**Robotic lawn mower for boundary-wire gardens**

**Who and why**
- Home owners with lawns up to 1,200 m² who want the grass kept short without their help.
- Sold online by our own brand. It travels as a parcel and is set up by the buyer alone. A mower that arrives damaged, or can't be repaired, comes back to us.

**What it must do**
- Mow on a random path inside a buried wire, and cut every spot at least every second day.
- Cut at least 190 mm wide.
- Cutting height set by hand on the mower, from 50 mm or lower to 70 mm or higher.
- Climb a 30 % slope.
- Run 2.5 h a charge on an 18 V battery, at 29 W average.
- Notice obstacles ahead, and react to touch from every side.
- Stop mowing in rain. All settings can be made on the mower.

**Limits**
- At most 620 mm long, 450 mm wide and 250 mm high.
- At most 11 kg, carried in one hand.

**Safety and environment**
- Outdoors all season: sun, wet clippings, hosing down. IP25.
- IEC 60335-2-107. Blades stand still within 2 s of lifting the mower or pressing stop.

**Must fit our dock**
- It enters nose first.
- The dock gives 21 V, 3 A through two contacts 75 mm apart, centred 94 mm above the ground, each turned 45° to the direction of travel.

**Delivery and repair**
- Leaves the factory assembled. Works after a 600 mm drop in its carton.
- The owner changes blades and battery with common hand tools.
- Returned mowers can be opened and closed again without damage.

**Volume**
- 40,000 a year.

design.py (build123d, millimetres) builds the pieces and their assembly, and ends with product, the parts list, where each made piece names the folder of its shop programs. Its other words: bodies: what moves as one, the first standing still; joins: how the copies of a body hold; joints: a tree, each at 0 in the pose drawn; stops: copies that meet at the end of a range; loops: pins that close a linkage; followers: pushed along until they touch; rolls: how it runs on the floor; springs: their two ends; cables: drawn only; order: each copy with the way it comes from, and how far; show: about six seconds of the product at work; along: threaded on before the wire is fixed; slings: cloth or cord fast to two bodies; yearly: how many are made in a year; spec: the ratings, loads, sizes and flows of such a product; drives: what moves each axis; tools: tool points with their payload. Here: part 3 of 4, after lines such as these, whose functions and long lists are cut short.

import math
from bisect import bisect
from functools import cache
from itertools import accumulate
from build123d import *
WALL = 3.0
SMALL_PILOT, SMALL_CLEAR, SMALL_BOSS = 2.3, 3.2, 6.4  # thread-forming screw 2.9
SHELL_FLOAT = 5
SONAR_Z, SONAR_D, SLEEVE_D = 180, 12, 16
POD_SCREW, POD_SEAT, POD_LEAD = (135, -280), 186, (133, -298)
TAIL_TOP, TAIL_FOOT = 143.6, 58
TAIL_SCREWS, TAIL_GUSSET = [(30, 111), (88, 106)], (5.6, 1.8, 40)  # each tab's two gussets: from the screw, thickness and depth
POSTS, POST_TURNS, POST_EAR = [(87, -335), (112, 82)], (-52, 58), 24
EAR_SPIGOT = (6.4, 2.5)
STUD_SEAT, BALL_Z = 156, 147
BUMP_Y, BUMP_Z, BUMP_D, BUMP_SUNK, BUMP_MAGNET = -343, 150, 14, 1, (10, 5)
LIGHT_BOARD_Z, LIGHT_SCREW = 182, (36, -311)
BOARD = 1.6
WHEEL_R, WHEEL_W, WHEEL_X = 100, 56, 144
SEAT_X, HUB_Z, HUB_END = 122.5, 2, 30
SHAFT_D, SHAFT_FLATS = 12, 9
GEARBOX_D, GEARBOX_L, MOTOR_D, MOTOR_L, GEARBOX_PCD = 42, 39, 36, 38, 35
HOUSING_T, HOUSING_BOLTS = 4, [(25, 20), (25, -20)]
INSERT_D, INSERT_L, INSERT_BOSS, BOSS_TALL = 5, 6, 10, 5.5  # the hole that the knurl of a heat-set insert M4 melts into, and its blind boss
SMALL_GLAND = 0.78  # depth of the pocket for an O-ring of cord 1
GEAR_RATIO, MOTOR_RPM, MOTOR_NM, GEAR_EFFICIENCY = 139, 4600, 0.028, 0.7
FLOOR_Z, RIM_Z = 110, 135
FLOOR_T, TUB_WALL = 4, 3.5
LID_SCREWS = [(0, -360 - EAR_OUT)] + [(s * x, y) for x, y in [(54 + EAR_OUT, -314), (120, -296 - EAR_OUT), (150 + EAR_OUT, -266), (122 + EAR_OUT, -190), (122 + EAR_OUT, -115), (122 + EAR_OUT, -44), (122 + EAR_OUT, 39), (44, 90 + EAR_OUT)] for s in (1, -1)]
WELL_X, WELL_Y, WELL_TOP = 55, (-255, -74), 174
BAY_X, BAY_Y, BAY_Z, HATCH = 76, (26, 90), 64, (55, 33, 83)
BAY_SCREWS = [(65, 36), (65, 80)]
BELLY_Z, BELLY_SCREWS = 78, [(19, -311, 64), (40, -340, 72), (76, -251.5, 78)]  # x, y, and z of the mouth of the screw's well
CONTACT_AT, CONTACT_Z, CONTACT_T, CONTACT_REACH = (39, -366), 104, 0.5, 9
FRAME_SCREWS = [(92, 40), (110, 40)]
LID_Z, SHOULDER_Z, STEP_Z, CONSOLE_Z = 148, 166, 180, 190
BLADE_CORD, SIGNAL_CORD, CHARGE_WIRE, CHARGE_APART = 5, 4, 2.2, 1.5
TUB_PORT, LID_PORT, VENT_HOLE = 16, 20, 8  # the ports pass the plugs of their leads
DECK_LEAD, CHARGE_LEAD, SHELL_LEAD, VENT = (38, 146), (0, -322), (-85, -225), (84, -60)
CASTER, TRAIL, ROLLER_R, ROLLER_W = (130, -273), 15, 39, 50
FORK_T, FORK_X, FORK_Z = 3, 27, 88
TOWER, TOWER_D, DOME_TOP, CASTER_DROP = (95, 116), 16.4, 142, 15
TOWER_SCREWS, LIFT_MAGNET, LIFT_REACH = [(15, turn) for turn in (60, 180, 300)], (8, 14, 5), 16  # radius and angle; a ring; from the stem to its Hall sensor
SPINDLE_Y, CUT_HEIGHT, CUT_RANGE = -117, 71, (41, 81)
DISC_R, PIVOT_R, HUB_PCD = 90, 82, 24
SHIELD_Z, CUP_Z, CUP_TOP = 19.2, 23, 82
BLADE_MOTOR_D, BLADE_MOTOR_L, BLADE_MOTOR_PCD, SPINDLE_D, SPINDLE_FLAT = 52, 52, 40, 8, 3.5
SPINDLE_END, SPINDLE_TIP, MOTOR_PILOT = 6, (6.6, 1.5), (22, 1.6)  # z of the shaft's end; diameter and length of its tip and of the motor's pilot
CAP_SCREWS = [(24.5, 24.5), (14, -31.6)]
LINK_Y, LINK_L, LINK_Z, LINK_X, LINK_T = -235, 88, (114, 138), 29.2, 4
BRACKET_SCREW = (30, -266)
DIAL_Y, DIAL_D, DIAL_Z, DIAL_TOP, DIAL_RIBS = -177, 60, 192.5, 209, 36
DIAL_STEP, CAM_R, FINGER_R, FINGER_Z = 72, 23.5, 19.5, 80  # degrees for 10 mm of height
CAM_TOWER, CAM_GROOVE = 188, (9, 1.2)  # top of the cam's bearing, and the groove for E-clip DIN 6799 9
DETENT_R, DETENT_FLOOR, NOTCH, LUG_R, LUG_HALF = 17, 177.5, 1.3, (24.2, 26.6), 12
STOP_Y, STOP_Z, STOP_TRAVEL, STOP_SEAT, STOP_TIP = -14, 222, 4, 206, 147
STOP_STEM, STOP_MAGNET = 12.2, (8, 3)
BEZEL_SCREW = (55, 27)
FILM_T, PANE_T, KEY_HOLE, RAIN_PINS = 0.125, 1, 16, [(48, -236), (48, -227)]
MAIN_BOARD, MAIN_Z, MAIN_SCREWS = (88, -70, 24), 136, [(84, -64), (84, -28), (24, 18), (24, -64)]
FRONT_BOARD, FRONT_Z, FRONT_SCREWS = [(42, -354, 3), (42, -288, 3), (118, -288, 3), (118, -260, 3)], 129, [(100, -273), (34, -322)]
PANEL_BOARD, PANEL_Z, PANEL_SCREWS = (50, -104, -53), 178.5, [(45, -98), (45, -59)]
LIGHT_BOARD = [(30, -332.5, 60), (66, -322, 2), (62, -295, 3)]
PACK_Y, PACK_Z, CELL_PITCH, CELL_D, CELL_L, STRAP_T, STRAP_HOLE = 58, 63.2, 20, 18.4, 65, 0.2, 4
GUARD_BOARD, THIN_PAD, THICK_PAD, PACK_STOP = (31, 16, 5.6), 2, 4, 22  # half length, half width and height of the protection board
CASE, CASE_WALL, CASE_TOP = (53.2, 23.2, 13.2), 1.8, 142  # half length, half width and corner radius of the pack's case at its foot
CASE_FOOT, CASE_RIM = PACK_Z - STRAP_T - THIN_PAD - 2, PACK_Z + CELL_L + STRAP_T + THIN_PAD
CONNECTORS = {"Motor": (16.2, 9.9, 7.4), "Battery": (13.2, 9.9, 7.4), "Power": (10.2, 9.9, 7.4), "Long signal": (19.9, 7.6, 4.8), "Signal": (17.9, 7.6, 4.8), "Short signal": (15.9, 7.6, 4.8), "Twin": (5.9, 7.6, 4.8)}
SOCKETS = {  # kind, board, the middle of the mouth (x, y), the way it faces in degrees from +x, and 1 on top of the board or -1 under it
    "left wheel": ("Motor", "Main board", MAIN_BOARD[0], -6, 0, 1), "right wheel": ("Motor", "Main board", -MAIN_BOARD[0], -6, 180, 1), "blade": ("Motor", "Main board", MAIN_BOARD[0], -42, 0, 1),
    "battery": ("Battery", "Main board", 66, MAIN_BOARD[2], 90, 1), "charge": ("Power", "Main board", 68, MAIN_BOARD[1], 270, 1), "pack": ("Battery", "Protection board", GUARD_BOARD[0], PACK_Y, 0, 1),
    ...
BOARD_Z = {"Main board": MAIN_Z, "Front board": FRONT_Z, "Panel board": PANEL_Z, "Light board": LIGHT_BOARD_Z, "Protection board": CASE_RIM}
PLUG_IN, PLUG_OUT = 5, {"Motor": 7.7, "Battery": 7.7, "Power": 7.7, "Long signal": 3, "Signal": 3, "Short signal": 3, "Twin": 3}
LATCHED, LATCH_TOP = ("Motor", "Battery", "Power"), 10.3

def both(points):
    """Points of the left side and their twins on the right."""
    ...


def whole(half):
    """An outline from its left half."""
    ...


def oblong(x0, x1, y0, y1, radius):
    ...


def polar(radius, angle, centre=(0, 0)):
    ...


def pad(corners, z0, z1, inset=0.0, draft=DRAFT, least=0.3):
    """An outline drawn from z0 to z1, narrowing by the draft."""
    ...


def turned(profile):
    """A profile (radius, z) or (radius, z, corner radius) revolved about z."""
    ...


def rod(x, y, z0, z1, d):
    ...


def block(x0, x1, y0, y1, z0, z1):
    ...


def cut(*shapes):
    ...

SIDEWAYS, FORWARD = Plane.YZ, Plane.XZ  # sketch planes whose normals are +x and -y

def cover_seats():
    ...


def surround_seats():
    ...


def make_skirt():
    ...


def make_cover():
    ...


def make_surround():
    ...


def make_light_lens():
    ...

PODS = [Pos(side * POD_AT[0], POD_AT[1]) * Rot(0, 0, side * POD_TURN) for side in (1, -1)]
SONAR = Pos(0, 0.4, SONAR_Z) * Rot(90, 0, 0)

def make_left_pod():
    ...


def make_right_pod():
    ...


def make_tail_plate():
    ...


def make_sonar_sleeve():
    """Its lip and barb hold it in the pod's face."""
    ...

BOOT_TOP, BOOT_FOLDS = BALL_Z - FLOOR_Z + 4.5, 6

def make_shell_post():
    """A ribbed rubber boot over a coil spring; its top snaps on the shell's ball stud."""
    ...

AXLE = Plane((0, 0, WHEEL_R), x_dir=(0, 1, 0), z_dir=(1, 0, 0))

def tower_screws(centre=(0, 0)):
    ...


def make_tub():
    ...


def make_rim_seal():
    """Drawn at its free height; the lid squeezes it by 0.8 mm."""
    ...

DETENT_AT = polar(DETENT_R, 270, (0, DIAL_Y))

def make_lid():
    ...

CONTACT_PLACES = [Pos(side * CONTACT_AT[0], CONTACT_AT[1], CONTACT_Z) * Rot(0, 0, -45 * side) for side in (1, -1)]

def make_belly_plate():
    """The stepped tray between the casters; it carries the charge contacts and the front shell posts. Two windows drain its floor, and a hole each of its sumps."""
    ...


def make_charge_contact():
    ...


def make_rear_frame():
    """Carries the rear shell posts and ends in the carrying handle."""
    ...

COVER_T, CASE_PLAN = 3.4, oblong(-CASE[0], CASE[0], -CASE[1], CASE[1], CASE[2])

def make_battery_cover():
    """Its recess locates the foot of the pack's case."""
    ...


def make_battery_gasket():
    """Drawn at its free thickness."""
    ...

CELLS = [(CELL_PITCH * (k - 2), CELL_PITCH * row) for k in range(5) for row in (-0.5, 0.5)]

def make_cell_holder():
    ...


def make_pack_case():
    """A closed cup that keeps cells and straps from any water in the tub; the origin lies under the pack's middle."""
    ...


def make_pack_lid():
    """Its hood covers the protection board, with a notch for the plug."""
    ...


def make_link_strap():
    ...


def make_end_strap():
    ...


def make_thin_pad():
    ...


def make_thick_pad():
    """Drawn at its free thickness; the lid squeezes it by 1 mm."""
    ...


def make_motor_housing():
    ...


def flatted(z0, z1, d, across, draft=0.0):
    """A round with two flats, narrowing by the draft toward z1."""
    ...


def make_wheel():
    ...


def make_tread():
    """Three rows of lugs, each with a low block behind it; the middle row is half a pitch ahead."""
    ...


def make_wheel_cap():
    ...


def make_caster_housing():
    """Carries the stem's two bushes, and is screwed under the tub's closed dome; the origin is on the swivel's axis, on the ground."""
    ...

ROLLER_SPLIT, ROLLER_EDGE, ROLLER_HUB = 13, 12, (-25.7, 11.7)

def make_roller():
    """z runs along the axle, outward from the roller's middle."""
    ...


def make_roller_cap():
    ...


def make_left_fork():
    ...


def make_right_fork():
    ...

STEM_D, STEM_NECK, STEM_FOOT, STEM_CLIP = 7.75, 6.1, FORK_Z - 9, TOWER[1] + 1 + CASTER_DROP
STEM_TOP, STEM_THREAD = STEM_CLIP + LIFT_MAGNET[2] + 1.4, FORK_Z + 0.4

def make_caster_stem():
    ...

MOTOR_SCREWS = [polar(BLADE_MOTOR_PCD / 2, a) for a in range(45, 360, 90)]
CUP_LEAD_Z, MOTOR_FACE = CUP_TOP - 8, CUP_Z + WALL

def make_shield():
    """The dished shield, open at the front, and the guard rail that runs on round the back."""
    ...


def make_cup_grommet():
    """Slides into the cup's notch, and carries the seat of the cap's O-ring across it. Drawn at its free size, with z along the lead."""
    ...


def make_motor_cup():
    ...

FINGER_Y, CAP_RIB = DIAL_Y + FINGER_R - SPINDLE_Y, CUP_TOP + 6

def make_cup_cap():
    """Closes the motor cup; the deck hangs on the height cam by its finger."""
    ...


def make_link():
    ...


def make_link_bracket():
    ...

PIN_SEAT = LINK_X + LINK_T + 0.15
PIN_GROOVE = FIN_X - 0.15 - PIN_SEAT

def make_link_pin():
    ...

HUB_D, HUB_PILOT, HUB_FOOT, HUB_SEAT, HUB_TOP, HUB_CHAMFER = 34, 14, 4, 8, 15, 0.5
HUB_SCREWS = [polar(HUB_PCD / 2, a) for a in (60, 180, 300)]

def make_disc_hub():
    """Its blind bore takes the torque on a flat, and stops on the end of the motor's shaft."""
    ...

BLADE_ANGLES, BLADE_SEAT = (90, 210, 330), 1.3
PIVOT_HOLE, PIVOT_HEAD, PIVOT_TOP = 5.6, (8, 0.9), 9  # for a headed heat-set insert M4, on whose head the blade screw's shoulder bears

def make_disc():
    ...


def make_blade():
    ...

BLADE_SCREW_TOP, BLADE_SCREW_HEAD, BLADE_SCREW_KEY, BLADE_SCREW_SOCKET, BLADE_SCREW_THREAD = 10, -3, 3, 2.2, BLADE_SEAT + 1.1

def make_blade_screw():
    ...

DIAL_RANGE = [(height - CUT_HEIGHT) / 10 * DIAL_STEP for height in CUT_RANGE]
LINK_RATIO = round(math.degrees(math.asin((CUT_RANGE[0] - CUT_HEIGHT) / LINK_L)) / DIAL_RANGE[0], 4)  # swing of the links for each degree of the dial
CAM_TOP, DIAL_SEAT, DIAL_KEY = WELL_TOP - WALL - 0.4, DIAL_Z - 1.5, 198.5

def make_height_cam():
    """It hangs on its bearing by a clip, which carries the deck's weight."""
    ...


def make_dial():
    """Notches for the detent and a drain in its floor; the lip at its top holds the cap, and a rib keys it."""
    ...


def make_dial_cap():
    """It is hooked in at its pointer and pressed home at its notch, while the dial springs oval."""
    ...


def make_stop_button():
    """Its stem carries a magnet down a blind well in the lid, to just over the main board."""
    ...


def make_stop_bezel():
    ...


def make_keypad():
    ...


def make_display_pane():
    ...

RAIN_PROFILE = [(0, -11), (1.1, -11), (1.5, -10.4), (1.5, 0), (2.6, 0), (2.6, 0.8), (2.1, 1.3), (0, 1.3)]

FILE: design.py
def make_rain_pin():
    with BuildPart() as pin:
        add(turned(RAIN_PROFILE))
    return pin.part


# ---- Circuit boards, bare

MAIN_PLAN, PANEL_PLAN = oblong(-MAIN_BOARD[0], MAIN_BOARD[0], *MAIN_BOARD[1:], 4), oblong(-PANEL_BOARD[0], PANEL_BOARD[0], *PANEL_BOARD[1:], 3)


def bare_board(plan, screws, pegs=()):
    with BuildPart() as board:
        add(pad(plan, 0, BOARD, 0, 0))
        cut(*[rod(*at, -1, 3, SMALL_CLEAR) for at in both(screws)], *[rod(*at, -1, 3, 3) for at in pegs])
    return board.part


def make_main_board():
    pegs = [polar(aside, turn + 90, polar(-4.6, turn, (x, y))) for kind, board, x, y, turn, _ in SOCKETS.values() if board == "Main board" for aside in {"Motor": (2.36, -2.36), "Battery": (0,), "Power": (0,)}.get(kind, ())]
    return bare_board(MAIN_PLAN, MAIN_SCREWS, pegs)


def make_front_board():
    return bare_board(whole(FRONT_BOARD), FRONT_SCREWS)


def make_panel_board():
    return bare_board(PANEL_PLAN, PANEL_SCREWS)


def make_light_board():
    return bare_board(whole(LIGHT_BOARD), [LIGHT_SCREW])


# ---- Springs, at their fitted lengths

BALL_D = 6
DETENT_Z = DIAL_Z + 2.6 - BALL_D / math.sqrt(2)  # the ball's centre in its notch
DETENT_SPRING = {"wire": 0.8, "outer": 5.6, "active_coils": 7, "free_length": 13.5, "fitted_length": round(DETENT_Z - math.sqrt(BALL_D ** 2 / 4 - 2 ** 2) - DETENT_FLOOR, 2)}
STOP_SPRING = {"wire": 1.2, "outer": 20, "active_coils": 4, "free_length": 35, "fitted_length": STOP_SEAT - STEP_Z}
POST_SPRING = {"wire": 1.8, "outer": 20, "active_coils": 8, "free_length": 41, "fitted_length": BOOT_TOP - 3}


def ring(bore, outside, z0, z1):
    with BuildPart() as tube:
        add(turned(oblong(bore / 2, outside / 2, z0, z1, 0)))
    return tube.part


def coil(spring):
    return ring(spring["outer"] - 2 * spring["wire"], spring["outer"], 0, spring["fitted_length"])


def make_detent_spring():
    return coil(DETENT_SPRING)


def make_stop_spring():
    return coil(STOP_SPRING)


def make_post_spring():
    return coil(POST_SPRING)


# ---- Bought parts

def revolved(profile):
    with BuildPart() as part:
        add(turned(profile))
    return part.part


def pan_screw(d, length, head, tall, point):
    with BuildPart() as screw:
        add(turned([(0, -length), (d / 2 - min(point, 0.4 * d), -length), (d / 2, point - length), (d / 2, 0), (head / 2, 0), (head / 2, tall * 0.5), (head * 0.32, tall), (0, tall)]))
        with BuildSketch(Plane.XY.offset(tall)):
            Rectangle(head * 0.52, head * 0.12)
            Rectangle(head * 0.12, head * 0.52)
        extrude(amount=-tall * 0.6, mode=Mode.SUBTRACT)
    return screw.part


def hexagon(across, z0, z1):
    return pad([(*polar(across / math.sqrt(3), a), 0) for a in range(0, 360, 60)], z0, z1, 0, 0)


def lock_nut(d, across, body, tall):
    with BuildPart() as nut:
        add([hexagon(across, 0, body), turned([(0, body), (across * 0.47, body), (across * 0.4, tall), (0, tall)])])
        cut(rod(0, 0, -1, tall + 1, d))
    return nut.part


def e_clip(groove, outside, thick):
    with BuildPart() as clip:
        add(ring(groove, outside, 0, thick))
        cut(block(0, outside, -0.41 * groove, 0.41 * groove, -1, 1))
    return clip.part


def o_ring(bore, cord):
    with BuildPart() as seal:
        Torus((bore + cord) / 2, cord / 2)
    return seal.part


def disc(d, tall):
    return revolved(oblong(0, d / 2, 0, tall, 0))


def shaft_seal(d, outside=22, wide=7):
    """The air side lies on z = 0."""
    r, h = d / 2, (outside - d) / 2
    case = [(0.93, 0), (1, 0.1), (1, 0.9), (0.93, 1), (0.76, 1), (0.72, 0.95), (0.72, 0.28)]
    lip = [(0.3, 0.28), (0.25, 0.42), (0.3, 0.56), (0.41, 0.66), (0.36, 0.88), (0.3, 0.95), (0.23, 0.95), (0, 0.72), (0.205, 0.28), (0.22, 0)]
    return revolved([(r + a * h, b * wide) for a, b in case] + [(r + a * wide, b * wide) for a, b in lip])


def make_caster_bush():
    """The bore is 8 E10 after pressing in."""
    return revolved([(4.03, -9), (4.55, -9), (5, -8.2), (5, 0), (7.5, 0), (7.5, 1), (4.3, 1), (4.03, 0.7)])


SQUEEZE, BARB, NECK = 0.8, 1.3, (2, 4)  # what a hole takes off a grommet's free radius, and what its barb stands over the hole; wall and length of its neck
LIGHT_SQUEEZE, VENT_BARB = 0.4, 0.75  # the same for the thin walls of a neck and of the vent


def grommet(hole, bore, spots=(0,), wall=WALL):
    """Slit, so that it goes round its lead once the plug has passed the hole. The flange lies on z = 0; the bores are drawn as their leads stretch them, without the slit"""
    r, neck, top = hole / 2, bore / 2 + max(spots) + NECK[0], 1.8 + NECK[1]
    with BuildPart() as rubber:
        add(turned([(0, top), (neck, top), (neck, 1.8), (r + 1.4, 1.8), (r + 2, 1.2), (r + 2, 0), (r + SQUEEZE, 0), (r + SQUEEZE, -wall), (r + BARB, -wall), (r - 0.6, -wall - 2.5), (0, -wall - 2.5)]))
        cut(*[rod(x, 0, -8, 8, bore) for x in spots])
    return rubber.part


def cable_tie(cord):
    """Drawn tight round a grommet's neck, where it shuts the slit and grips the lead; without its head"""
    bore = cord + 2 * (NECK[0] - LIGHT_SQUEEZE)
    return ring(bore, bore + 2, 2.5, 5)


def make_vent():
    r = VENT_HOLE / 2
    return revolved([(0, 3), (6.5, 3, 1.5), (6.5, 0), (r + LIGHT_SQUEEZE, 0), (r + LIGHT_SQUEEZE, -WALL), (r + VENT_BARB, -WALL), (r - 0.6, -WALL - 2.5), (2.2, -WALL - 2.5), (2.2, 1), (0, 1)])


def make_blade_insert():
    """Its knurl, 6.3 across, is drawn as it has melted into the hole."""
    head, top = BLADE_SEAT + PIVOT_HEAD[1], PIVOT_TOP
    return revolved([(2, BLADE_SEAT), (PIVOT_HEAD[0] / 2, BLADE_SEAT), (PIVOT_HEAD[0] / 2, head), (PIVOT_HOLE / 2 + 0.03, head), (PIVOT_HOLE / 2 + 0.03, top - 1), (PIVOT_HOLE / 2 - 0.3, top), (2, top)])


def make_ball_stud():
    """The collar's face lies on z = 0, the ball below it."""
    drop = BALL_Z - STUD_SEAT
    with BuildPart() as stud:
        add([turned([(0, drop), (3, drop), (3, -2), (2.5, -2), (2.5, 9), (1.5, 11), (0, 11)]), hexagon(10, -2.5, 0)])
        with Locations((0, 0, drop)):
            Sphere(5)
    return stud.part


AXLE_L = 40


def make_roller_axle():
    with BuildPart() as axle:
        add(turned([(0, -11), (2.4, -11), (3, -10.4), (3, -2.6), (2.3, -2.6), (2.3, 0), (3.98, 0), (3.98, AXLE_L), (6.5, AXLE_L), (6.5, AXLE_L + 5), (6, AXLE_L + 5.5), (0, AXLE_L + 5.5)]))
        cut(hexagon(4, AXLE_L + 2.2, AXLE_L + 6))
    return axle.part


def make_detent_ball():
    with BuildPart() as ball:
        Sphere(BALL_D / 2)
    return ball.part


def make_cell():
    return revolved([(0, 0), (CELL_D / 2 - 0.4, 0), (CELL_D / 2, 0.5), (CELL_D / 2, CELL_L - 1.7), (CELL_D / 2 - 0.4, CELL_L - 1.2), (3.3, CELL_L - 1.2), (3.3, CELL_L), (0, CELL_L)])


def make_protection_board():
    """The board, and its parts as one block that ends before the socket."""
    long, wide, tall = GUARD_BOARD
    with BuildPart() as module:
        add([block(-long, long, -wide, wide, 0, BOARD), block(3 - long, long - 13, 3 - wide, wide - 3, 1, tall)])
    return module.part


def plug_body(kind, x0, x1, play=0.0):
    """The plug's section, with the key on its back."""
    wide, _, tall = CONNECTORS[kind]
    half = wide / 2 - (1.7 if kind in LATCHED else 0.7) - play
    return block(x0, x1, -half, half, 0.7, tall - 0.9).fuse(block(x0, x1, -1, 1, 1, tall - 0.4))


def socket(kind):
    """It stands on z = 0, with its mouth at x = 0."""
    wide, deep, tall = CONNECTORS[kind]
    with BuildPart() as housing:
        add(block(-deep, 0, -wide / 2, wide / 2, 0, tall))
        cut(plug_body(kind, -PLUG_IN, 1, 0.03))
    return housing.part


def plug(kind):
    wide, _, tall = CONNECTORS[kind]
    with BuildPart() as housing:
        add(plug_body(kind, -PLUG_IN, PLUG_OUT[kind]))
        if kind in LATCHED:
            add([block(0, PLUG_OUT[kind], 1.7 - wide / 2, wide / 2 - 1.7, 0.7, 8.3), block(-4, PLUG_OUT[kind], -1.7, 1.7, tall + 0.2, LATCH_TOP)])
    return housing.part


def make_transducer():
    return revolved([(0, 0.6), (SONAR_D / 2, 0.6, 0.4), (SONAR_D / 2, -8.4), (0, -8.4)])


GEARBOX_SCREWS = [polar(GEARBOX_PCD / 2, a) for a in range(45, 360, 90)]
HUB_FACE, NUT_FACE = WHEEL_X - SEAT_X + HUB_Z, WHEEL_X - SEAT_X + HUB_END


def make_gearmotor():
    """Planetary gearbox and brushless motor; the flange lies on z = 0."""
    end = -GEARBOX_L - MOTOR_L
    with BuildPart() as case:
        add(turned([(0, end), (MOTOR_D / 2, end, 2), (MOTOR_D / 2, -GEARBOX_L), (GEARBOX_D / 2, -GEARBOX_L, 1), (GEARBOX_D / 2, 0), (8.5, 0), (8.5, 2), (SHAFT_D / 2 + 0.02, 2), (SHAFT_D / 2 + 0.02, -16), (0, -16)]))
        cut(*[rod(*at, -7, 1, 3) for at in GEARBOX_SCREWS])
    return case.part


def make_gearmotor_shaft():
    lead_in = turned([(0, 0), (SHAFT_D / 2 + 0.7, 0), (SHAFT_D / 2 + 0.7, NUT_FACE - 4.6), (SHAFT_D / 2 - 0.9, NUT_FACE), (0, NUT_FACE)])
    with BuildPart() as shaft:
        add([rod(0, 0, -15.9, HUB_FACE, SHAFT_D), flatted(HUB_FACE, NUT_FACE - 0.1, SHAFT_D, SHAFT_FLATS) & lead_in, turned([(0, NUT_FACE - 1), (4, NUT_FACE - 1), (4, NUT_FACE + 11.5), (3.3, NUT_FACE + 12.2), (0, NUT_FACE + 12.2)])])
    return shaft.part


def make_blade_motor():
    pilot, deep = MOTOR_PILOT[0] / 2, MOTOR_PILOT[1]
    with BuildPart() as case:
        add(turned([(0, BLADE_MOTOR_L), (BLADE_MOTOR_D / 2, BLADE_MOTOR_L, 3), (BLADE_MOTOR_D / 2, 0, 0.5), (pilot, 0), (pilot, 0.3 - deep), (pilot - 0.3, -deep), (SPINDLE_D / 2 + 0.02, -deep), (SPINDLE_D / 2 + 0.02, 40), (0, 40)]))
        cut(*[rod(*at, -1, 8, 4) for at in MOTOR_SCREWS])
    return case.part


def make_blade_motor_shaft():
    """Its tip and cone lead it through the seal; the end is tapped M4 for the disc's centre screw."""
    end, (tip, long) = SPINDLE_END - MOTOR_FACE, SPINDLE_TIP
    with BuildPart() as shaft:
        add(turned([(2, end), (tip / 2, end), (tip / 2, end + long), (SPINDLE_D / 2, end + long + 1.8), (SPINDLE_D / 2, 39.9), (0, 39.9), (0, end + 10), (2, end + 10)]))
        cut(FORWARD * pad([(SPINDLE_FLAT, end - 1, 0), (5, end - 1, 0), (5, HUB_TOP + 4 - MOTOR_FACE, 0), (SPINDLE_FLAT, HUB_TOP - MOTOR_FACE, 0)], -5, 5, 0, 0))
    return shaft.part


# ---- Places

OVER = Rot(180, 0, 0)
SIDES = [Rot(0, 0, turn) * Location(AXLE) for turn in (0, 180)]  # z outward along the axle, left then right
DRIVES = [side * Pos(0, 0, SEAT_X) for side in SIDES]
WHEELS = [side * Pos(0, 0, WHEEL_X) for side in SIDES]
SPOKE_TURNS = (-18, -32)
SWIVELS = [Pos(*at) for at in both([CASTER])]
ROLLERS = [swivel * Pos(0, TRAIL, ROLLER_R) * Rot(0, turn, 0) for swivel, turn in zip(SWIVELS, (90, -90))]
SPINDLE, DIAL = Pos(0, SPINDLE_Y, CUT_HEIGHT), Pos(0, DIAL_Y)
PIVOTS = [SPINDLE * Rot(0, 0, turn) * Pos(PIVOT_R, 0) for turn in BLADE_ANGLES]
PINS = [Pos(side * PIN_SEAT, y, z) * Rot(0, 90 * side, 0) for y in (LINK_Y + LINK_L, LINK_Y) for z in LINK_Z for side in (1, -1)]
POST_FEET = [Pos(side * x, y, FLOOR_Z) * Rot(0, 0, side * turn) for (x, y), turn in zip(POSTS, POST_TURNS) for side in (1, -1)]
SONARS = [pod * SONAR for pod in PODS]
PACK, PACK_TOP = Pos(0, PACK_Y, PACK_Z), CELL_L + STRAP_T
WELL_FACE, LID_FACE = Pos(DECK_LEAD[0], WELL_Y[0] + 0.6, DECK_LEAD[1]) * Rot(90, 0, 0), Pos(*SHELL_LEAD, LID_Z - WALL) * OVER
TOWERS = [swivel * Rot(0, 0, turn) for swivel, turn in zip(SWIVELS, (0, 180))]
CELL_PLACES = [Pos(x, y) * (Pos(0, 0, CELL_L) * OVER if x // CELL_PITCH % 2 else Location()) for x, y in CELLS]


def socket_place(name):
    _, board, x, y, turn, side = SOCKETS[name]
    return Pos(x, y, BOARD_Z[board] + BOARD * (side > 0)) * Rot(0, 0, turn) * Rot(90 - 90 * side, 0, 0)


def socket_places(kind):
    return [socket_place(name) for name, entry in SOCKETS.items() if entry[0] == kind]


def down(spots, z):
    """Screws driven downward, with their heads bearing at z."""
    return [Pos(x, y, z) for x, y in spots]


def up(spots, z):
    return [place * OVER for place in down(spots, z)]


if __name__ == "__main__":
    screw, small_screw = pan_screw(3.9, 13, 7.4, 3.24, 3.1), pan_screw(2.9, 9.5, 5.5, 2.41, 2.3)
    m3x8, m4x10, m4x12 = pan_screw(3, 8, 5.6, 2.4, 0.4), *[pan_screw(4, length, 8, 3.1, 0.5) for length in (10, 12)]
    m6_nut, m8_nut = lock_nut(6, 10, 5.2, 7), lock_nut(8, 13, 6.8, 9.2)

    def copies(piece, places, within=(Location(),)):
        return [outer * place * piece for outer in within for place in places]

    assembly = Compound(children=[
        Location() * make_tub(),  # Tub-1
        Location() * make_rim_seal(),  # Rim seal-1
        Location() * make_lid(),  # Lid-1
        *copies(screw, down(LID_SCREWS, RIM_Z + WALL)),  # Lid screw
        Pos(*VENT, SHOULDER_Z) * make_vent(),  # Vent-1
        WELL_FACE * grommet(TUB_PORT, BLADE_CORD),  # Well grommet-1
        WELL_FACE * cable_tie(BLADE_CORD),  # Well tie-1
        LID_FACE * grommet(LID_PORT, SIGNAL_CORD),  # Lid grommet-1
        LID_FACE * cable_tie(SIGNAL_CORD),  # Lid tie-1
        Pos(*CHARGE_LEAD, FLOOR_Z + FLOOR_T) * grommet(TUB_PORT, CHARGE_WIRE, (CHARGE_APART, -CHARGE_APART), FLOOR_T),  # Floor grommet-1
        Location() * make_belly_plate(),  # Belly plate-1
        *copies(screw, up(both([at[:2] for at in BELLY_SCREWS]), FLOOR_Z - WALL)),  # Belly screw
        *copies(make_charge_contact(), CONTACT_PLACES),  # Charge contact
        *copies(small_screw, [Pos(0, CONTACT_REACH, CONTACT_T)], CONTACT_PLACES),  # Contact screw
        Location() * make_rear_frame(),  # Rear frame-1
        *copies(screw, up(both(FRAME_SCREWS), FLOOR_Z - WALL)),  # Frame screw
        Pos(0, 0, MAIN_Z) * make_main_board(),  # Main board-1
        *copies(small_screw, down(both(MAIN_SCREWS), MAIN_Z + BOARD)),  # Main board screw
        Pos(0, 0, FRONT_Z) * make_front_board(),  # Front board-1
        *copies(small_screw, down(both(FRONT_SCREWS), FRONT_Z + BOARD)),  # Front board screw
        *copies(socket("Motor"), socket_places("Motor")),  # Motor socket
        *copies(plug("Motor"), socket_places("Motor")),  # Motor plug
        *copies(socket("Battery"), socket_places("Battery")),  # Battery socket
        *copies(plug("Battery"), socket_places("Battery")),  # Battery plug
        *copies(socket("Power"), socket_places("Power")),  # Power socket
        *copies(plug("Power"), socket_places("Power")),  # Power plug
        *copies(socket("Long signal"), socket_places("Long signal")),  # Long signal socket
        *copies(plug("Long signal"), socket_places("Long signal")),  # Long signal plug
        *copies(socket("Signal"), socket_places("Signal")),  # Signal socket
        *copies(plug("Signal"), socket_places("Signal")),  # Signal plug
        *copies(socket("Short signal"), socket_places("Short signal")),  # Short signal socket
        *copies(plug("Short signal"), socket_places("Short signal")),  # Short signal plug
        *copies(socket("Twin"), socket_places("Twin")),  # Twin socket
        *copies(plug("Twin"), socket_places("Twin")),  # Twin plug

        *copies(make_cell(), CELL_PLACES, [PACK]),  # Cell
        *copies(ring(8, 17, 0, 0.3), [place * Pos(0, 0, CELL_L - 1.2) for place in CELL_PLACES], [PACK]),  # Pole ring
        *copies(make_cell_holder(), [Pos(0, 0, 3), Pos(0, 0, CELL_L - 3) * OVER], [PACK]),  # Cell holder
        *copies(make_link_strap(), [Pos(CELL_PITCH * (k - 1.5), 0, CELL_L if k % 2 else -STRAP_T) for k in range(4)], [PACK]),  # Link strap
        *copies(make_end_strap(), [Pos(-2 * CELL_PITCH, 0, CELL_L), Pos(2 * CELL_PITCH, 0, -STRAP_T)], [PACK]),  # End strap
        *copies(make_thin_pad(), [Pos(0, 0, -STRAP_T - THIN_PAD), Pos(0, 0, PACK_TOP)], [PACK]),  # Thin pad
        PACK * Pos(0, 0, PACK_TOP + THIN_PAD) * make_protection_board(),  # Protection board-1
        Pos(0, PACK_Y) * make_pack_case(),  # Pack case-1
        Pos(0, PACK_Y) * make_pack_lid(),  # Pack lid-1
        Pos(0, PACK_Y, CASE_TOP) * make_thick_pad(),  # Thick pad-1
        Pos(0, 0, BAY_Z - 1.4) * make_battery_gasket(),  # Battery gasket-1
        Location() * make_battery_cover(),  # Battery cover-1
        *copies(screw, up(both(BAY_SCREWS), BAY_Z - COVER_T)),  # Battery screw

        *copies(make_motor_housing(), DRIVES),  # Motor housing
        *copies(ring(4, INSERT_D, -INSERT_L, 0), down(both(HOUSING_BOLTS), BOSS_TALL), DRIVES),  # Housing insert
        *copies(m4x10, down(both(HOUSING_BOLTS), BOSS_TALL + HOUSING_T), DRIVES),  # Housing screw
        *copies(o_ring(46, 2), [Pos(0, 0, 0.78)], DRIVES),  # Housing seal
        *copies(o_ring(3.5, 1), down(GEARBOX_SCREWS, SMALL_GLAND / 2), DRIVES),  # Gearbox seal
        *copies(make_gearmotor(), DRIVES),  # Gearmotor
        *copies(make_gearmotor_shaft(), DRIVES),  # Gearmotor shaft
        *copies(m3x8, down(GEARBOX_SCREWS, HOUSING_T), DRIVES),  # Gearbox screw
        *copies(ring(15, 21, 0, 5), [Pos(0, 0, 3)], DRIVES),  # Bearing outer ring
        *copies(ring(12, 14.9, 0, 5), [Pos(0, 0, 3)], DRIVES),  # Bearing inner ring
        *copies(shaft_seal(SHAFT_D), [Pos(0, 0, 15.5) * OVER], DRIVES),  # Axle seal
        *copies(make_wheel(), WHEELS),  # Wheel
        *copies(make_tread(), WHEELS),  # Tread
        *copies(ring(8.4, 16, 0, 1.6), [Pos(0, 0, HUB_END)], WHEELS),  # Wheel washer
        *copies(m8_nut, [Pos(0, 0, HUB_END + 1.6)], WHEELS),  # Wheel nut
        *copies(make_wheel_cap(), [wheel * Rot(0, 0, turn) for wheel, turn in zip(WHEELS, SPOKE_TURNS)]),  # Wheel cap

        *copies(make_caster_housing(), TOWERS),  # Caster housing
        *copies(screw, up(tower_screws(), FLOOR_Z - WALL), TOWERS),  # Caster screw
        *copies(make_caster_bush(), [Pos(0, 0, TOWER[0]) * OVER, Pos(0, 0, TOWER[1])], SWIVELS),  # Caster bush
        *copies(make_caster_stem(), SWIVELS),  # Caster stem
        *copies(e_clip(7, 14, 0.9), [Pos(0, 0, STEM_CLIP)], SWIVELS),  # Stem clip
        *copies(ring(*LIFT_MAGNET[:2], 0, LIFT_MAGNET[2]), [Pos(0, 0, STEM_CLIP + 0.9)], SWIVELS),  # Lift magnet
        SWIVELS[0] * make_left_fork(),  # Left fork-1
        SWIVELS[1] * make_right_fork(),  # Right fork-1
        *copies(m6_nut, [Pos(0, 0, FORK_Z) * OVER], SWIVELS),  # Stem nut
        *copies(make_roller(), ROLLERS),  # Roller
        *copies(make_caster_bush(), [Pos(0, 0, ROLLER_HUB[0]) * OVER, Pos(0, 0, ROLLER_HUB[1])], ROLLERS),  # Roller bush
        *copies(make_roller_cap(), ROLLERS),  # Roller cap
        *copies(make_roller_axle(), [Pos(0, 0, -FORK_X)], ROLLERS),  # Roller axle
        *copies(m6_nut, [Pos(0, 0, -FORK_X - FORK_T) * OVER], ROLLERS),  # Axle nut

        SPINDLE * make_motor_cup(),  # Motor cup-1
        SPINDLE * Pos(0, 0, MOTOR_FACE - MOTOR_PILOT[1] - 7.2) * shaft_seal(SPINDLE_D),  # Spindle seal-1
        *copies(o_ring(5, 1), down(MOTOR_SCREWS, MOTOR_FACE - SMALL_GLAND / 2), [SPINDLE]),  # Motor seal
        SPINDLE * Pos(0, 0, CUP_LEAD_Z) * Location(SIDEWAYS) * make_cup_grommet(),  # Cup grommet-1
        SPINDLE * Pos(0, 0, MOTOR_FACE) * make_blade_motor(),  # Blade motor-1
        SPINDLE * Pos(0, 0, MOTOR_FACE) * make_blade_motor_shaft(),  # Blade motor shaft-1
        SPINDLE * make_shield(),  # Shield-1
        *copies(m4x12, up(MOTOR_SCREWS, SHIELD_Z), [SPINDLE]),  # Motor screw
        SPINDLE * Pos(0, 0, CUP_TOP - 0.6) * o_ring(55, 1.5),  # Cup seal-1
        SPINDLE * make_cup_cap(),  # Cup cap-1
        *copies(small_screw, down(both(CAP_SCREWS), CUP_TOP + WALL), [SPINDLE]),  # Cup screw
        *copies(make_link(), [Pos(0, LINK_Y, z) for z in LINK_Z]),  # Link
        *copies(make_link_pin(), PINS),  # Link pin
        *copies(e_clip(5, 11, 0.7), [Pos(0, 0, PIN_GROOVE - 0.72) * Rot(0, 0, 90)], PINS),  # Pin clip
        Location() * make_link_bracket(),  # Link bracket-1
        *copies(screw, up(both([BRACKET_SCREW]), FLOOR_Z - WALL)),  # Bracket screw
        SPINDLE * make_disc_hub(),  # Disc hub-1
        SPINDLE * Pos(0, 0, HUB_FOOT) * OVER * m4x10,  # Centre screw-1
        SPINDLE * make_disc(),  # Disc-1
        *copies(m4x10, up(HUB_SCREWS, 5), [SPINDLE]),  # Disc screw
        *copies(make_blade(), PIVOTS),  # Blade
        *copies(make_blade_screw(), PIVOTS),  # Blade screw
        *copies(make_blade_insert(), PIVOTS),  # Blade insert

        DIAL * make_height_cam(),  # Height cam-1
        DIAL * Pos(0, 0, CAM_TOWER) * e_clip(9, 18.5, 1.1),  # Cam clip-1
        DIAL * Pos(0, 0, WELL_TOP + 1.9) * o_ring(19, 2.5),  # Tower seal-1
        DIAL * make_dial(),  # Dial-1
        DIAL * Pos(0, 0, DIAL_KEY + 3) * screw,  # Dial screw-1
        DIAL * make_dial_cap(),  # Dial cap-1
        Pos(*DETENT_AT, DETENT_FLOOR) * make_detent_spring(),  # Detent spring-1
        Pos(*DETENT_AT, DETENT_Z) * make_detent_ball(),  # Detent ball-1
        Pos(0, STOP_Y, STEP_Z) * make_stop_spring(),  # Stop spring-1
        Location() * make_stop_button(),  # Stop button-1
        Pos(0, STOP_Y, STOP_TIP) * disc(*STOP_MAGNET),  # Stop magnet-1
        Location() * make_stop_bezel(),  # Stop bezel-1
        *copies(small_screw, down(both([BEZEL_SCREW]), STEP_Z + 2.5)),  # Bezel screw
        Pos(0, 0, PANEL_Z) * make_panel_board(),  # Panel board-1
        *copies(small_screw, up(both(PANEL_SCREWS), PANEL_Z)),  # Panel screw
        Pos(0, 0, CONSOLE_Z - FILM_T - PANE_T) * make_display_pane(),  # Display pane-1
        Pos(0, 0, CONSOLE_Z - FILM_T) * make_keypad(),  # Keypad-1
        *copies(make_rain_pin(), down(RAIN_PINS, CONSOLE_Z)),  # Rain pin

        *copies(make_post_spring(), POST_FEET),  # Post spring
        *copies(make_shell_post(), POST_FEET),  # Shell post
        *copies(ring(4.3, 9, 0, 0.8), down(both([(POST_EAR, 0)]), EAR_SPIGOT[1]), POST_FEET),  # Post washer
        *copies(screw, down(both([(POST_EAR, 0)]), EAR_SPIGOT[1] + 0.8), POST_FEET),  # Post screw
        Location() * make_skirt(),  # Skirt-1
        *copies(make_ball_stud(), down(both(POSTS), STUD_SEAT)),  # Ball stud
        Pos(0, BUMP_Y, BUMP_Z + BUMP_SUNK) * disc(*BUMP_MAGNET),  # Bump magnet-1
        Pos(0, BUMP_Y, BUMP_Z + BUMP_SUNK) * ring(6, 10.3, -0.6, 0),  # Magnet ring-1
        Location() * make_cover(),  # Cover-1
        *copies(screw, [Pos(x, y, z - WALL) * OVER for x, y, z in both(cover_seats())]),  # Cover screw
        Location() * make_surround(),  # Surround-1
        *copies(small_screw, [Pos(x, y, z - WALL) * OVER for x, y, z in both(surround_seats())]),  # Surround screw
        Location() * make_light_lens(),  # Light lens-1
        Pos(0, 0, LIGHT_BOARD_Z) * make_light_board(),  # Light board-1
        *copies(small_screw, up(both([LIGHT_SCREW]), LIGHT_BOARD_Z)),  # Light screw
        PODS[0] * make_left_pod(),  # Left pod-1
        PODS[1] * make_right_pod(),  # Right pod-1
        *copies(small_screw, up(both([POD_SCREW]), POD_SEAT - WALL)),  # Pod screw
        *copies(make_sonar_sleeve(), SONARS),  # Sonar sleeve

        *copies(make_transducer(), SONARS),  # Transducer
        Location() * make_tail_plate(),  # Tail plate-1
        *copies(screw, up(both(TAIL_SCREWS), TAIL_TOP - WALL)),  # Tail screw
    ])


# ---- The product

DARK, BLACK, WHITE = "#38383a plastic", "#252527 plastic", "#f4f4f2 plastic"
X, Y, Z, NX, NY, NZ = [1, 0, 0], [0, 1, 0], [0, 0, 1], [-1, 0, 0], [0, -1, 0], [0, 0, -1]
HANDS = [(1, "left", 1), (2, "right", -1)]  # copy number, name, sign of x


def made(material, finish, *names, **more):
    return {name: {"folder": name.lower().replace(" ", "_"), "material": material, "finish": finish, **more} for name in names}


def bought(what, *names, **more):
    return {name: {"bought": what, **more} for name in names}


def thread(male, d, pitch, start, end):
    return {"male": male, "d": d, "pitch": pitch, "from": start, "to": end}


def each(name, last, first=1):
    return [f"{name}-{k}" for k in range(first, last + 1)]


def put(names, way=None, travel=20, **more):
    return {"put": [names] if isinstance(names, str) else names, **({"from": way, "travel": travel} if way else {}), **more}


def hinge(name, on, at, axis, **more):
    return {"name": name, "type": "hinge", "on": on, "moves": name, "at": list(at), "axis": axis, **more}


def slide(name, on, at, axis, span, **more):
    return {**hinge(name, on, at, axis, range=span, **more), "type": "slide"}


def cable(d, colour, *points, on="chassis"):
    """A lead through points (x, y, z), or (x, y, z, direction), or (x, y, z, direction, body)."""
    spots = [Vector(*p[:3]) for p in points]
    way = lambda k: (spots[k + 1] - spots[k]).normalized() + (spots[k] - spots[k - 1]).normalized()
    ways = [Vector(*p[3]) if p[3:] and p[3] else way(k) for k, p in enumerate(points)]
    return {"d": d, "finish": f"{colour} plastic", "through": [[p[4] if p[4:] else on, list(p[:3]), [round(v, 3) for v in w.normalized()]] for p, w in zip(points, ways)]}


def leaves(name, aside=0, sign=1):
    """The start of a cable in a plug."""
    kind = SOCKETS[name][0]
    place = socket_place(name) * Pos(PLUG_OUT[kind], aside, CONNECTORS[kind][2] / 2)
    return (*place.position, list(place.x_axis.direction * sign))


def enters(name, aside=0):
    return leaves(name, aside, -1)


def copy_of(name, part):
    kind = SOCKETS[name][0]
    return f"{kind} {part}-{[n for n in SOCKETS if SOCKETS[n][0] == kind].index(name) + 1}"


def board_steps(board):
    """A board with its sockets, built aside."""
    sides = [([copy_of(name, "socket") for name, entry in SOCKETS.items() if entry[1] == board and entry[5] == side], [0, 0, side]) for side in (1, -1)]
    return {"group": board, "steps": [put(f"{board}-1"), *[put(names, way, 10) for names, way in sides if names]]}


def plug_steps(board):
    return [put(copy_of(name, "plug"), [*polar(1, entry[4]), 0], PLUG_IN + 1) for name, entry in SOCKETS.items() if entry[1] == board]


GEARMOTOR = f"brushless planetary gear motor 42 mm, 18 V 2 A, {GEAR_RATIO}:1, with Hall sensors"
BLADE_MOTOR = "brushless motor 52 mm, 18 V 60 W, 3000 rpm, with two ball bearings and Hall sensors"
WHEEL_NM, WHEEL_SPEED = round(MOTOR_NM * GEAR_RATIO * GEAR_EFFICIENCY, 1), round(6 * MOTOR_RPM / GEAR_RATIO)
LINK_RANGE = [LINK_RATIO * DIAL_RANGE[0], math.degrees(math.asin((WELL_TOP - WALL - CUT_HEIGHT - CAP_RIB) / LINK_L))]
GUARD_EDGE, GUARD_PARTS, SCALLOP = CASE_RIM + BOARD / 2, CASE_RIM + 3.6, CELL_PITCH - 1.1  # where leads end on the protection board, and where they rise between the cells' rings
DECK_HOOK = CAM_R - FINGER_R + 3.5
FORK_NAMES = {1: "Left fork-1", 2: "Right fork-1"}


def drive_steps(k, hand, side):
    # the lip seal goes on last, over a fitting sleeve that covers the shaft's flats
    out, inward = [side, 0, 0], [-side, 0, 0]
    return [
        put(each("Housing insert", 4 * k, 4 * k - 3), out, 10),
        {"group": f"{hand} drive", "steps": [
            put(f"Motor housing-{k}"), put([f"Bearing outer ring-{k}", f"Bearing inner ring-{k}"], out), put([f"Housing seal-{k}", *each("Gearbox seal", 4 * k, 4 * k - 3)], inward),
            put([f"Gearmotor-{k}", f"Gearmotor shaft-{k}"], inward, 70), put(each("Gearbox screw", 4 * k, 4 * k - 3), out), put(f"Axle seal-{k}", out, 60)]},
        put(f"@{hand} drive", out, 90), put(each("Housing screw", 4 * k, 4 * k - 3), out)]


def caster_steps(k, hand, side):
    out = [side, 0, 0]
    return [
        {"group": f"{hand} swivel", "steps": [
            put(f"Caster housing-{k}"), put(f"Caster bush-{2 * k - 1}", NZ), put(f"Caster bush-{2 * k}", Z), put(f"Caster stem-{k}", NZ, 50), put(f"Stem clip-{k}", NX, 10), put(f"Lift magnet-{k}", Z, 10)]},
        put(f"@{hand} swivel", NZ, 40), put(each("Caster screw", 3 * k, 3 * k - 2), NZ),
        put(FORK_NAMES[k], NZ), put(f"Stem nut-{k}", NZ),
        {"group": f"{hand} roller", "steps": [put(f"Roller-{k}"), put(f"Roller bush-{2 * k - 1}", [-side, 0, 0]), put(f"Roller bush-{2 * k}", out)]}, put(f"@{hand} roller", out, 60),
        put(f"Roller axle-{k}", out, 60), put(f"Axle nut-{k}", [-side, 0, 0]), put(f"Roller cap-{k}", out)]


def wheel_steps(k, hand, side):
    out = [side, 0, 0]
    return [{"group": f"{hand} wheel", "steps": [put(f"Wheel-{k}"), put(f"Tread-{k}", in_place="poured")]}, put(f"@{hand} wheel", out, 50),
            put(f"Wheel washer-{k}", out, 30), put(f"Wheel nut-{k}", out, 30), put(f"Wheel cap-{k}", out)]


def pin_steps(first):
    return [put([f"Link pin-{k}", f"Link pin-{k + 2}"], way) for k, way in ((first, X), (first + 1, NX))] + [put(each("Pin clip", first + 3, first), NY, 10)]


product = {
    "name": "Boundary-wire robotic lawn mower",
    "yearly": 40000,
    "pieces": {
        **made("ASA", WHITE, "Cover", "Left pod", "Right pod"),
        **made("ASA", DARK, "Surround", "Tail plate", "Stop bezel", "Wheel cap"),
        **made("ASA", BLACK, "Dial", "Dial cap"),
        **made("ASA", "#c62a38 plastic", "Stop button"),
        **made("PC", "#eef0f2 plastic", "Light lens"),
        **made("PC", "clear", "Display pane"),
        **made("PET", BLACK, "Keypad"),
        **made("PP", DARK, "Skirt"),
        **made("ABS", DARK, "Wheel"),
        **made("TPE", "#2c2c2e rubber", "Tread"),
        **made("PA6-GF30", DARK, "Tub", "Lid", "Roller", "Roller cap", "Belly plate", "Rear frame", "Battery cover", "Motor housing", "Caster housing", "Shield", "Motor cup", "Cup cap", "Link", "Link bracket", "Disc"),
        **made("acetal (POM)", BLACK, "Height cam"),
        **made("PC-ABS V0", BLACK, "Cell holder", "Pack case", "Pack lid"),
        **made("rubber EPDM", "black rubber", "Shell post", "Cup grommet"),
        **made("silicone", "#e6e6e4 rubber", "Sonar sleeve", "Rim seal"),
        **made("foam", "black foam", "Battery gasket", "Thin pad", "Thick pad"),
        **made("phosphor bronze", "nickel", "Charge contact"),
        **made("nickel silver", "nickel", "Link strap", "End strap"),
        **made("structural steel S355", "blackened steel", "Left fork", "Right fork"),
        **made("stainless steel 304", "stainless steel", "Link pin", "Rain pin", "Detent spring", "Stop spring", "Post spring"),
        **made("stainless steel 304", "stainless steel", "Caster stem", threads=[thread(True, 6, 1, [0, 0, STEM_FOOT], [0, 0, STEM_THREAD])]),
        **made("bolt steel 23MnB4", "zinc steel", "Blade screw", threads=[thread(True, 4, 0.7, [0, 0, BLADE_SCREW_TOP], [0, 0, BLADE_SCREW_THREAD])]),
        **made("stainless steel 420", "stainless steel", "Blade"),
        **made("aluminium 6061-T6", "aluminium", "Disc hub"),
        **made("FR4", "green", "Main board", "Front board", "Panel board", "Light board"),
        **bought("TAPPING 3.9x13", "Lid screw", "Belly screw", "Frame screw", "Battery screw", "Bracket screw", "Caster screw", "Dial screw", "Post screw", "Cover screw", "Tail screw", finish="stainless steel"),
        **bought("TAPPING 2.9x9.5", "Contact screw", "Main board screw", "Front board screw", "Cup screw", "Bezel screw", "Panel screw", "Surround screw", "Light screw", "Pod screw", finish="stainless steel"),
        # the machine screws and the blade screws carry a locking patch on their threads
        **bought("ISO7045 M3x8", "Gearbox screw"), **bought("ISO7045 M4x10", "Housing screw", "Disc screw", "Centre screw"), **bought("ISO7045 M4x12", "Motor screw"),
        **bought("ISO7089 M4", "Post washer"), **bought("ISO7089 M8", "Wheel washer"), **bought("INSERT M4x6", "Housing insert"),
        **bought("headed heat-set insert M4 x 7.7, head 8, knurl 6.3 for a 5.6 hole", "Blade insert", material="brass", finish="brass", grams=1.3, threads=[thread(False, 4, 0.7, [0, 0, BLADE_SEAT], [0, 0, PIVOT_TOP])]),
        **bought("ISO7040 M6", "Stem nut", "Axle nut"), **bought("ISO7040 M8", "Wheel nut"),
        **bought("DIN6799 5", "Pin clip"), **bought("DIN6799 7", "Stem clip"), **bought("DIN6799 9", "Cam clip"), **bought("BALL 6", "Detent ball", finish="stainless steel"),
        **bought("BEARING 6801", "Bearing outer ring", "Bearing inner ring"),
        **bought("ORING 46x2", "Housing seal"), **bought("ORING 55x1.5", "Cup seal"), **bought("ORING 19x2.5", "Tower seal"), **bought("ORING 3.5x1", "Gearbox seal"), **bought("ORING 5x1", "Motor seal"),
        **bought("MAGNET 8x3", "Stop magnet"), **bought("MAGNET 10x5", "Bump magnet"),
        **bought("ring magnet 14 x 8 x 5, magnetised along, neodymium", "Lift magnet", material="neodymium", finish="nickel", grams=3.9),
        **bought("toothed push-in retaining ring for a 10 mm bore", "Magnet ring", material="stainless spring steel 301", finish="stainless steel", grams=0.1),
        **bought("lithium-ion cell 18650, 3.6 V 2 Ah, in a steel can", "Cell", material="steel", finish="blue plastic", grams=45),
        **bought("self-adhesive insulating ring for the plus pole of an 18650 cell", "Pole ring", material="pressboard", finish="green", grams=0.06),
        **bought("lithium protection board 5S 18 V 15 A with balancer and a thermistor on a lead", "Protection board", material="FR4", finish="green", grams=18),
        **{f"{kind} {part}": {"bought": f"keyed board connector {part}, {rating}", "material": "nylon with tinned brass pins", "finish": finish, "grams": grams} for part in ("socket", "plug") for kind, rating, finish, grams in [
            ("Motor", "2 x 4 pins at 3 mm, 8.5 A a pin", "black plastic", 2), ("Battery", "2 x 3 pins at 3 mm, 8.5 A a pin", "black plastic", 1.5), ("Power", "2 x 2 pins at 3 mm, 8.5 A a pin", "black plastic", 1),
            ("Long signal", "9 pins at 2 mm, 2 A", "white plastic", 0.7), ("Signal", "8 pins at 2 mm, 2 A", "white plastic", 0.6), ("Short signal", "7 pins at 2 mm, 2 A", "white plastic", 0.5),
            ("Twin", "2 pins at 2 mm, 2 A", "white plastic", 0.2)]},
        **bought("rotary shaft seal 12 x 22 x 7, type A, nbr", "Axle seal", material="rubber", finish="black rubber", grams=4.1),
        **bought("rotary shaft seal 8 x 22 x 7, type A, nbr", "Spindle seal", material="rubber", finish="black rubber", grams=5.1),
        **bought("flanged plain bush 8 x 10 x 10, flange 15, plastic", "Caster bush", "Roller bush", material="filled pa6 with solid lubricant", finish="dark grey plastic", grams=0.55),
        **{f"{place} grommet": {"bought": f"slit sealing grommet with a neck, for a {hole} mm hole in a {wall} mm wall and {leads}", "material": "rubber EPDM", "finish": "black rubber", "grams": grams}
           for place, hole, wall, leads, grams in [("Well", TUB_PORT, 3, "a 5 mm lead", 2), ("Lid", LID_PORT, 3, "a 4 mm lead", 3.2), ("Floor", TUB_PORT, 4, "two 2.2 mm wires", 2.4)]},
        **bought("cable tie 2.5 x 100, cut short", "Well tie", "Lid tie", material="PA6", finish="black plastic", grams=0.1),
        **bought("snap-in rubber vent with a membrane that passes air and sound, for an 8 mm hole, IP67", "Vent", material="rubber EPDM", finish="black rubber", grams=0.6),
        **bought("sealed ultrasonic transducer 12 mm, 40 kHz", "Transducer", material="aluminium", finish="#d9d9d9 paint", grams=2.5),
        **bought("ball stud 10 mm with thread-forming shank 5 x 11", "Ball stud", material="steel", finish="zinc steel", grams=8, threads=[thread(True, 5, -2.2, [0, 0, 0], [0, 0, 11])]),
        **bought("shoulder screw 8 x 40, M6, ISO 7379, 12.9", "Roller axle", material="alloy steel 12.9", finish="zinc steel", grams=23, threads=[thread(True, 6, 1, [0, 0, -2.6], [0, 0, -11])]),
        **bought(GEARMOTOR, "Gearmotor", material="steel and zinc", finish="steel", grams=540, threads=[thread(False, 3, 0.5, [*at, 0], [*at, -7]) for at in GEARBOX_SCREWS]),
        **bought(GEARMOTOR, "Gearmotor shaft", material="steel C45", finish="steel", grams=60, threads=[thread(True, 8, 1.25, [0, 0, NUT_FACE], [0, 0, NUT_FACE + 12.2])]),
        **bought(BLADE_MOTOR, "Blade motor", material="steel and aluminium", finish="aluminium", grams=480, threads=[thread(False, 4, 0.7, [*at, 0], [*at, 8]) for at in MOTOR_SCREWS]),
        **bought(BLADE_MOTOR, "Blade motor shaft", material="steel C45", finish="steel", grams=25, threads=[thread(False, 4, 0.7, [0, 0, SPINDLE_END - MOTOR_FACE], [0, 0, SPINDLE_END - MOTOR_FACE + 10])]),
    },
    "bodies": {
        "chassis": ["Tub-1"],
        **{f"{hand} wheel": [f"{name}-{k}" for name in ("Gearmotor shaft", "Bearing inner ring", "Wheel", "Tread", "Wheel washer", "Wheel nut", "Wheel cap")] for k, hand, _ in HANDS},
        **{f"{hand} caster": [FORK_NAMES[k]] + [f"{name}-{k}" for name in ("Caster stem", "Stem clip", "Lift magnet", "Stem nut", "Roller axle", "Axle nut")] for k, hand, _ in HANDS},
        **{f"{hand} roller": [f"Roller-{k}", f"Roller cap-{k}", *each("Roller bush", 2 * k, 2 * k - 1)] for k, hand, _ in HANDS},
        "lower link": ["Link-1"],
        "upper link": ["Link-2"],
        "deck": ["Motor cup-1", "Spindle seal-1", "Cup grommet-1", *each("Motor seal", 4), "Blade motor-1", "Shield-1", "Cup seal-1", "Cup cap-1", *each("Motor screw", 4), *each("Cup screw", 4), *each("Link pin", 4), *each("Pin clip", 4)],
        "disc": ["Blade motor shaft-1", "Disc hub-1", "Centre screw-1", "Disc-1", *each("Disc screw", 3), *each("Blade screw", 3), *each("Blade insert", 3)],
        **{f"blade {k}": [f"Blade-{k}"] for k in (1, 2, 3)},
        "dial": ["Height cam-1", "Cam clip-1", "Dial-1", "Dial screw-1", "Dial cap-1"],
        "detent": ["Detent ball-1"],
        "stop button": ["Stop button-1", "Stop magnet-1"],
        "shell": ["Skirt-1", "Cover-1", "Surround-1", "Light lens-1", "Light board-1", "Left pod-1", "Right pod-1", "Tail plate-1", "Bump magnet-1", "Magnet ring-1", *each("Ball stud", 4), *each("Shell post", 4), *each("Cover screw", 8),
                  *each("Surround screw", 6), *each("Light screw", 2), *each("Pod screw", 2), *each("Sonar sleeve", 2), *each("Transducer", 2), *each("Tail screw", 4),
                  *[copy_of(name, part) for name in ("lamps", "left sonar", "right sonar") for part in ("socket", "plug")]],
    },
    "joins": [
        *[[f"{a}-{k}", f"{b}-{k}", how] for k in (1, 2) for a, b, how in [
            ("Bearing outer ring", "Motor housing", "press"), ("Axle seal", "Motor housing", "press"), ("Bearing inner ring", "Gearmotor shaft", "press"), ("Tread", "Wheel", "overmould"),
            ("Wheel cap", "Wheel", "snap"), ("Roller cap", "Roller", "weld"), ("Lift magnet", "Caster stem", "glue"), ("Stem clip", "Caster stem", "snap"), ("Transducer", "Sonar sleeve", "press")]],
        *[[name, host, "press"] for host, names in (("Tub-1", each("Housing insert", 8)), ("Disc-1", each("Blade insert", 3))) for name in names],  # melted in on their knurls
        *[[f"{bush}-{k}", f"{host}-{(k + 1) // 2}", "press"] for bush, host in (("Caster bush", "Caster housing"), ("Roller bush", "Roller")) for k in range(1, 5)],
        *[[f"Pin clip-{k}", f"Link pin-{k}", "snap"] for k in range(1, 9)],
        *[[f"Link pin-{k}", "Motor cup-1" if k < 5 else "Link bracket-1", "press"] for k in range(1, 9)],
        *[[cell, holder, "glue"] for cell in each("Cell", 10) for holder in each("Cell holder", 2)],
        # the straps are spot-welded to the cells' poles
        *[[f"Link strap-{k}", cell, "weld"] for k in range(1, 5) for cell in each("Cell", 2 * k + 2, 2 * k - 1)],
        *[[f"End strap-{k}", cell, "weld"] for k, last in ((1, 2), (2, 10)) for cell in each("Cell", last, last - 1)],
        ["Thin pad-1", "Link strap-1", "glue"], ["Thin pad-2", "Link strap-2", "glue"], ["Protection board-1", "Thin pad-2", "glue"], *[[f"Pole ring-{k}", f"Cell-{k}", "glue"] for k in range(1, 11)],
        ["Pack lid-1", "Pack case-1", "weld"], ["Thick pad-1", "Pack lid-1", "glue"],
        ["Well grommet-1", "Tub-1", "snap"], ["Floor grommet-1", "Tub-1", "snap"], ["Lid grommet-1", "Lid-1", "snap"], ["Vent-1", "Lid-1", "snap"],
        ["Spindle seal-1", "Motor cup-1", "press"], ["Cam clip-1", "Height cam-1", "snap"], ["Dial cap-1", "Dial-1", "snap"], ["Stop magnet-1", "Stop button-1", "glue"], ["Magnet ring-1", "Skirt-1", "press"],
        ["Display pane-1", "Lid-1", "glue"], ["Keypad-1", "Lid-1", "glue"], ["Keypad-1", "Display pane-1", "glue"], ["Rain pin-1", "Lid-1", "glue"], ["Rain pin-2", "Lid-1", "glue"],
        *[[f"Shell post-{k}", f"Ball stud-{k}", "snap"] for k in range(1, 5)],
        *[join for name, entry in SOCKETS.items() for join in ([copy_of(name, "socket"), f"{entry[1]}-1", "solder"], [copy_of(name, "plug"), copy_of(name, "socket"), "press"])],  # the plugs latch
        ["Light lens-1", "Surround-1", "glue"], ["Sonar sleeve-1", "Left pod-1", "snap"], ["Sonar sleeve-2", "Right pod-1", "snap"],
    ],
    "joints": [
        *[hinge(f"{hand} wheel", "chassis", (side * WHEEL_X, 0, WHEEL_R), X) for _, hand, side in HANDS],
        *[{**slide(f"{hand} caster", "chassis", (side * CASTER[0], CASTER[1], TOWER[0]), Z, [-CASTER_DROP, 0], lifted=True), "type": "turn-slide"} for _, hand, side in HANDS],
        *[hinge(f"{hand} roller", f"{hand} caster", (side * CASTER[0], CASTER[1] + TRAIL, ROLLER_R), X) for _, hand, side in HANDS],
        hinge("dial", "chassis", (0, DIAL_Y, DIAL_Z), Z, range=DIAL_RANGE, after={"lower link": LINK_RATIO * DIAL_RANGE[1]}, holds_by=["Detent ball-1", "Dial-1"]),
        slide("detent", "chassis", (*DETENT_AT, DETENT_Z), Z, [-2, 0.2]),
        # the deck's weight keeps its finger on the cam, so the links swing LINK_RATIO degrees for each degree of the dial, and a bump lifts it off;
        hinge("lower link", "chassis", (0, LINK_Y, LINK_Z[0]), X, range=LINK_RANGE, after={"dial": DIAL_RANGE[0]}, holds_by=["Cup cap-1", "Height cam-1"]),
        hinge("upper link", "chassis", (0, LINK_Y, LINK_Z[1]), X),
        hinge("deck", "lower link", (0, LINK_Y + LINK_L, LINK_Z[0]), X),
        hinge("disc", "deck", (0, SPINDLE_Y, CUT_HEIGHT), Z),
        *[hinge(f"blade {k + 1}", "disc", pivot.position, Z) for k, pivot in enumerate(PIVOTS)],
        slide("stop button", "chassis", (0, STOP_Y, STEP_Z), NZ, [0, STOP_TRAVEL]),
        slide("shell", "chassis", (0, BUMP_Y, BUMP_Z), Y, [-SHELL_FLOAT, SHELL_FLOAT]),
    ],
    "stops": [
        *[{"joint": "dial", "at": end, "between": ["Dial-1", "Lid-1"]} for end in DIAL_RANGE],
        {"joint": "lower link", "at": LINK_RANGE[0], "between": ["Cup cap-1", "Height cam-1"]}, {"joint": "lower link", "at": LINK_RANGE[1], "between": ["Cup cap-1", "Tub-1"]},
        {"joint": "stop button", "at": 0, "between": ["Stop button-1", "Stop bezel-1"]}, {"joint": "stop button", "at": STOP_TRAVEL, "between": ["Stop button-1", "Lid-1"]},
        {"joint": "shell", "at": SHELL_FLOAT, "between": ["Skirt-1", "Tub-1"]}, {"joint": "shell", "at": -SHELL_FLOAT, "between": ["Skirt-1", "Lid-1"]},
    ],
    "loops": [{"between": ["upper link", "deck"], "at": [0, LINK_Y + LINK_L, LINK_Z[1]], "axis": X}],
    "followers": [{"joint": "detent", "between": ["Detent ball-1", "Dial-1"], "toward": 1}],
    "springs": [
        {"copy": "Detent spring-1", "from": ["chassis", [*DETENT_AT, DETENT_FLOOR]], "to": ["detent", [*DETENT_AT, DETENT_FLOOR + DETENT_SPRING["fitted_length"]]]},
        {"copy": "Stop spring-1", "from": ["chassis", [0, STOP_Y, STEP_Z]], "to": ["stop button", [0, STOP_Y, STOP_SEAT]]},
        *[{"copy": f"Post spring-{k + 1}", "from": ["chassis", [*at, FLOOR_Z]], "to": ["shell", [*at, FLOOR_Z + POST_SPRING["fitted_length"]]]} for k, at in enumerate(both(POSTS))],
    ],
    "slings": [[name, "chassis", "shell"] for name in each("Shell post", 4)],  # rubber boots, screwed to the chassis, that bend between the two bodies
    "rolls": {"along": NY, "wheels": [[f"{hand} {part.lower()}", f"{tyre}-{k}"] for part, tyre in (("Wheel", "Tread"), ("Roller", "Roller")) for k, hand, _ in HANDS]},
    "drives": [
        *[{"joint": f"{hand} wheel", "by": [f"Gearmotor-{k}", f"Gearmotor shaft-{k}"], "rated": WHEEL_NM, "peak": 2 * WHEEL_NM, "speed": WHEEL_SPEED} for k, hand, _ in HANDS],
        {"joint": "disc", "by": ["Blade motor-1", "Blade motor shaft-1"], "rated": 0.18, "peak": 0.36, "speed": 6 * 3000},
    ],
    "tools": [{"on": "Disc-1", "at": [0, SPINDLE_Y, CUT_HEIGHT], "payload_kg": 0}],
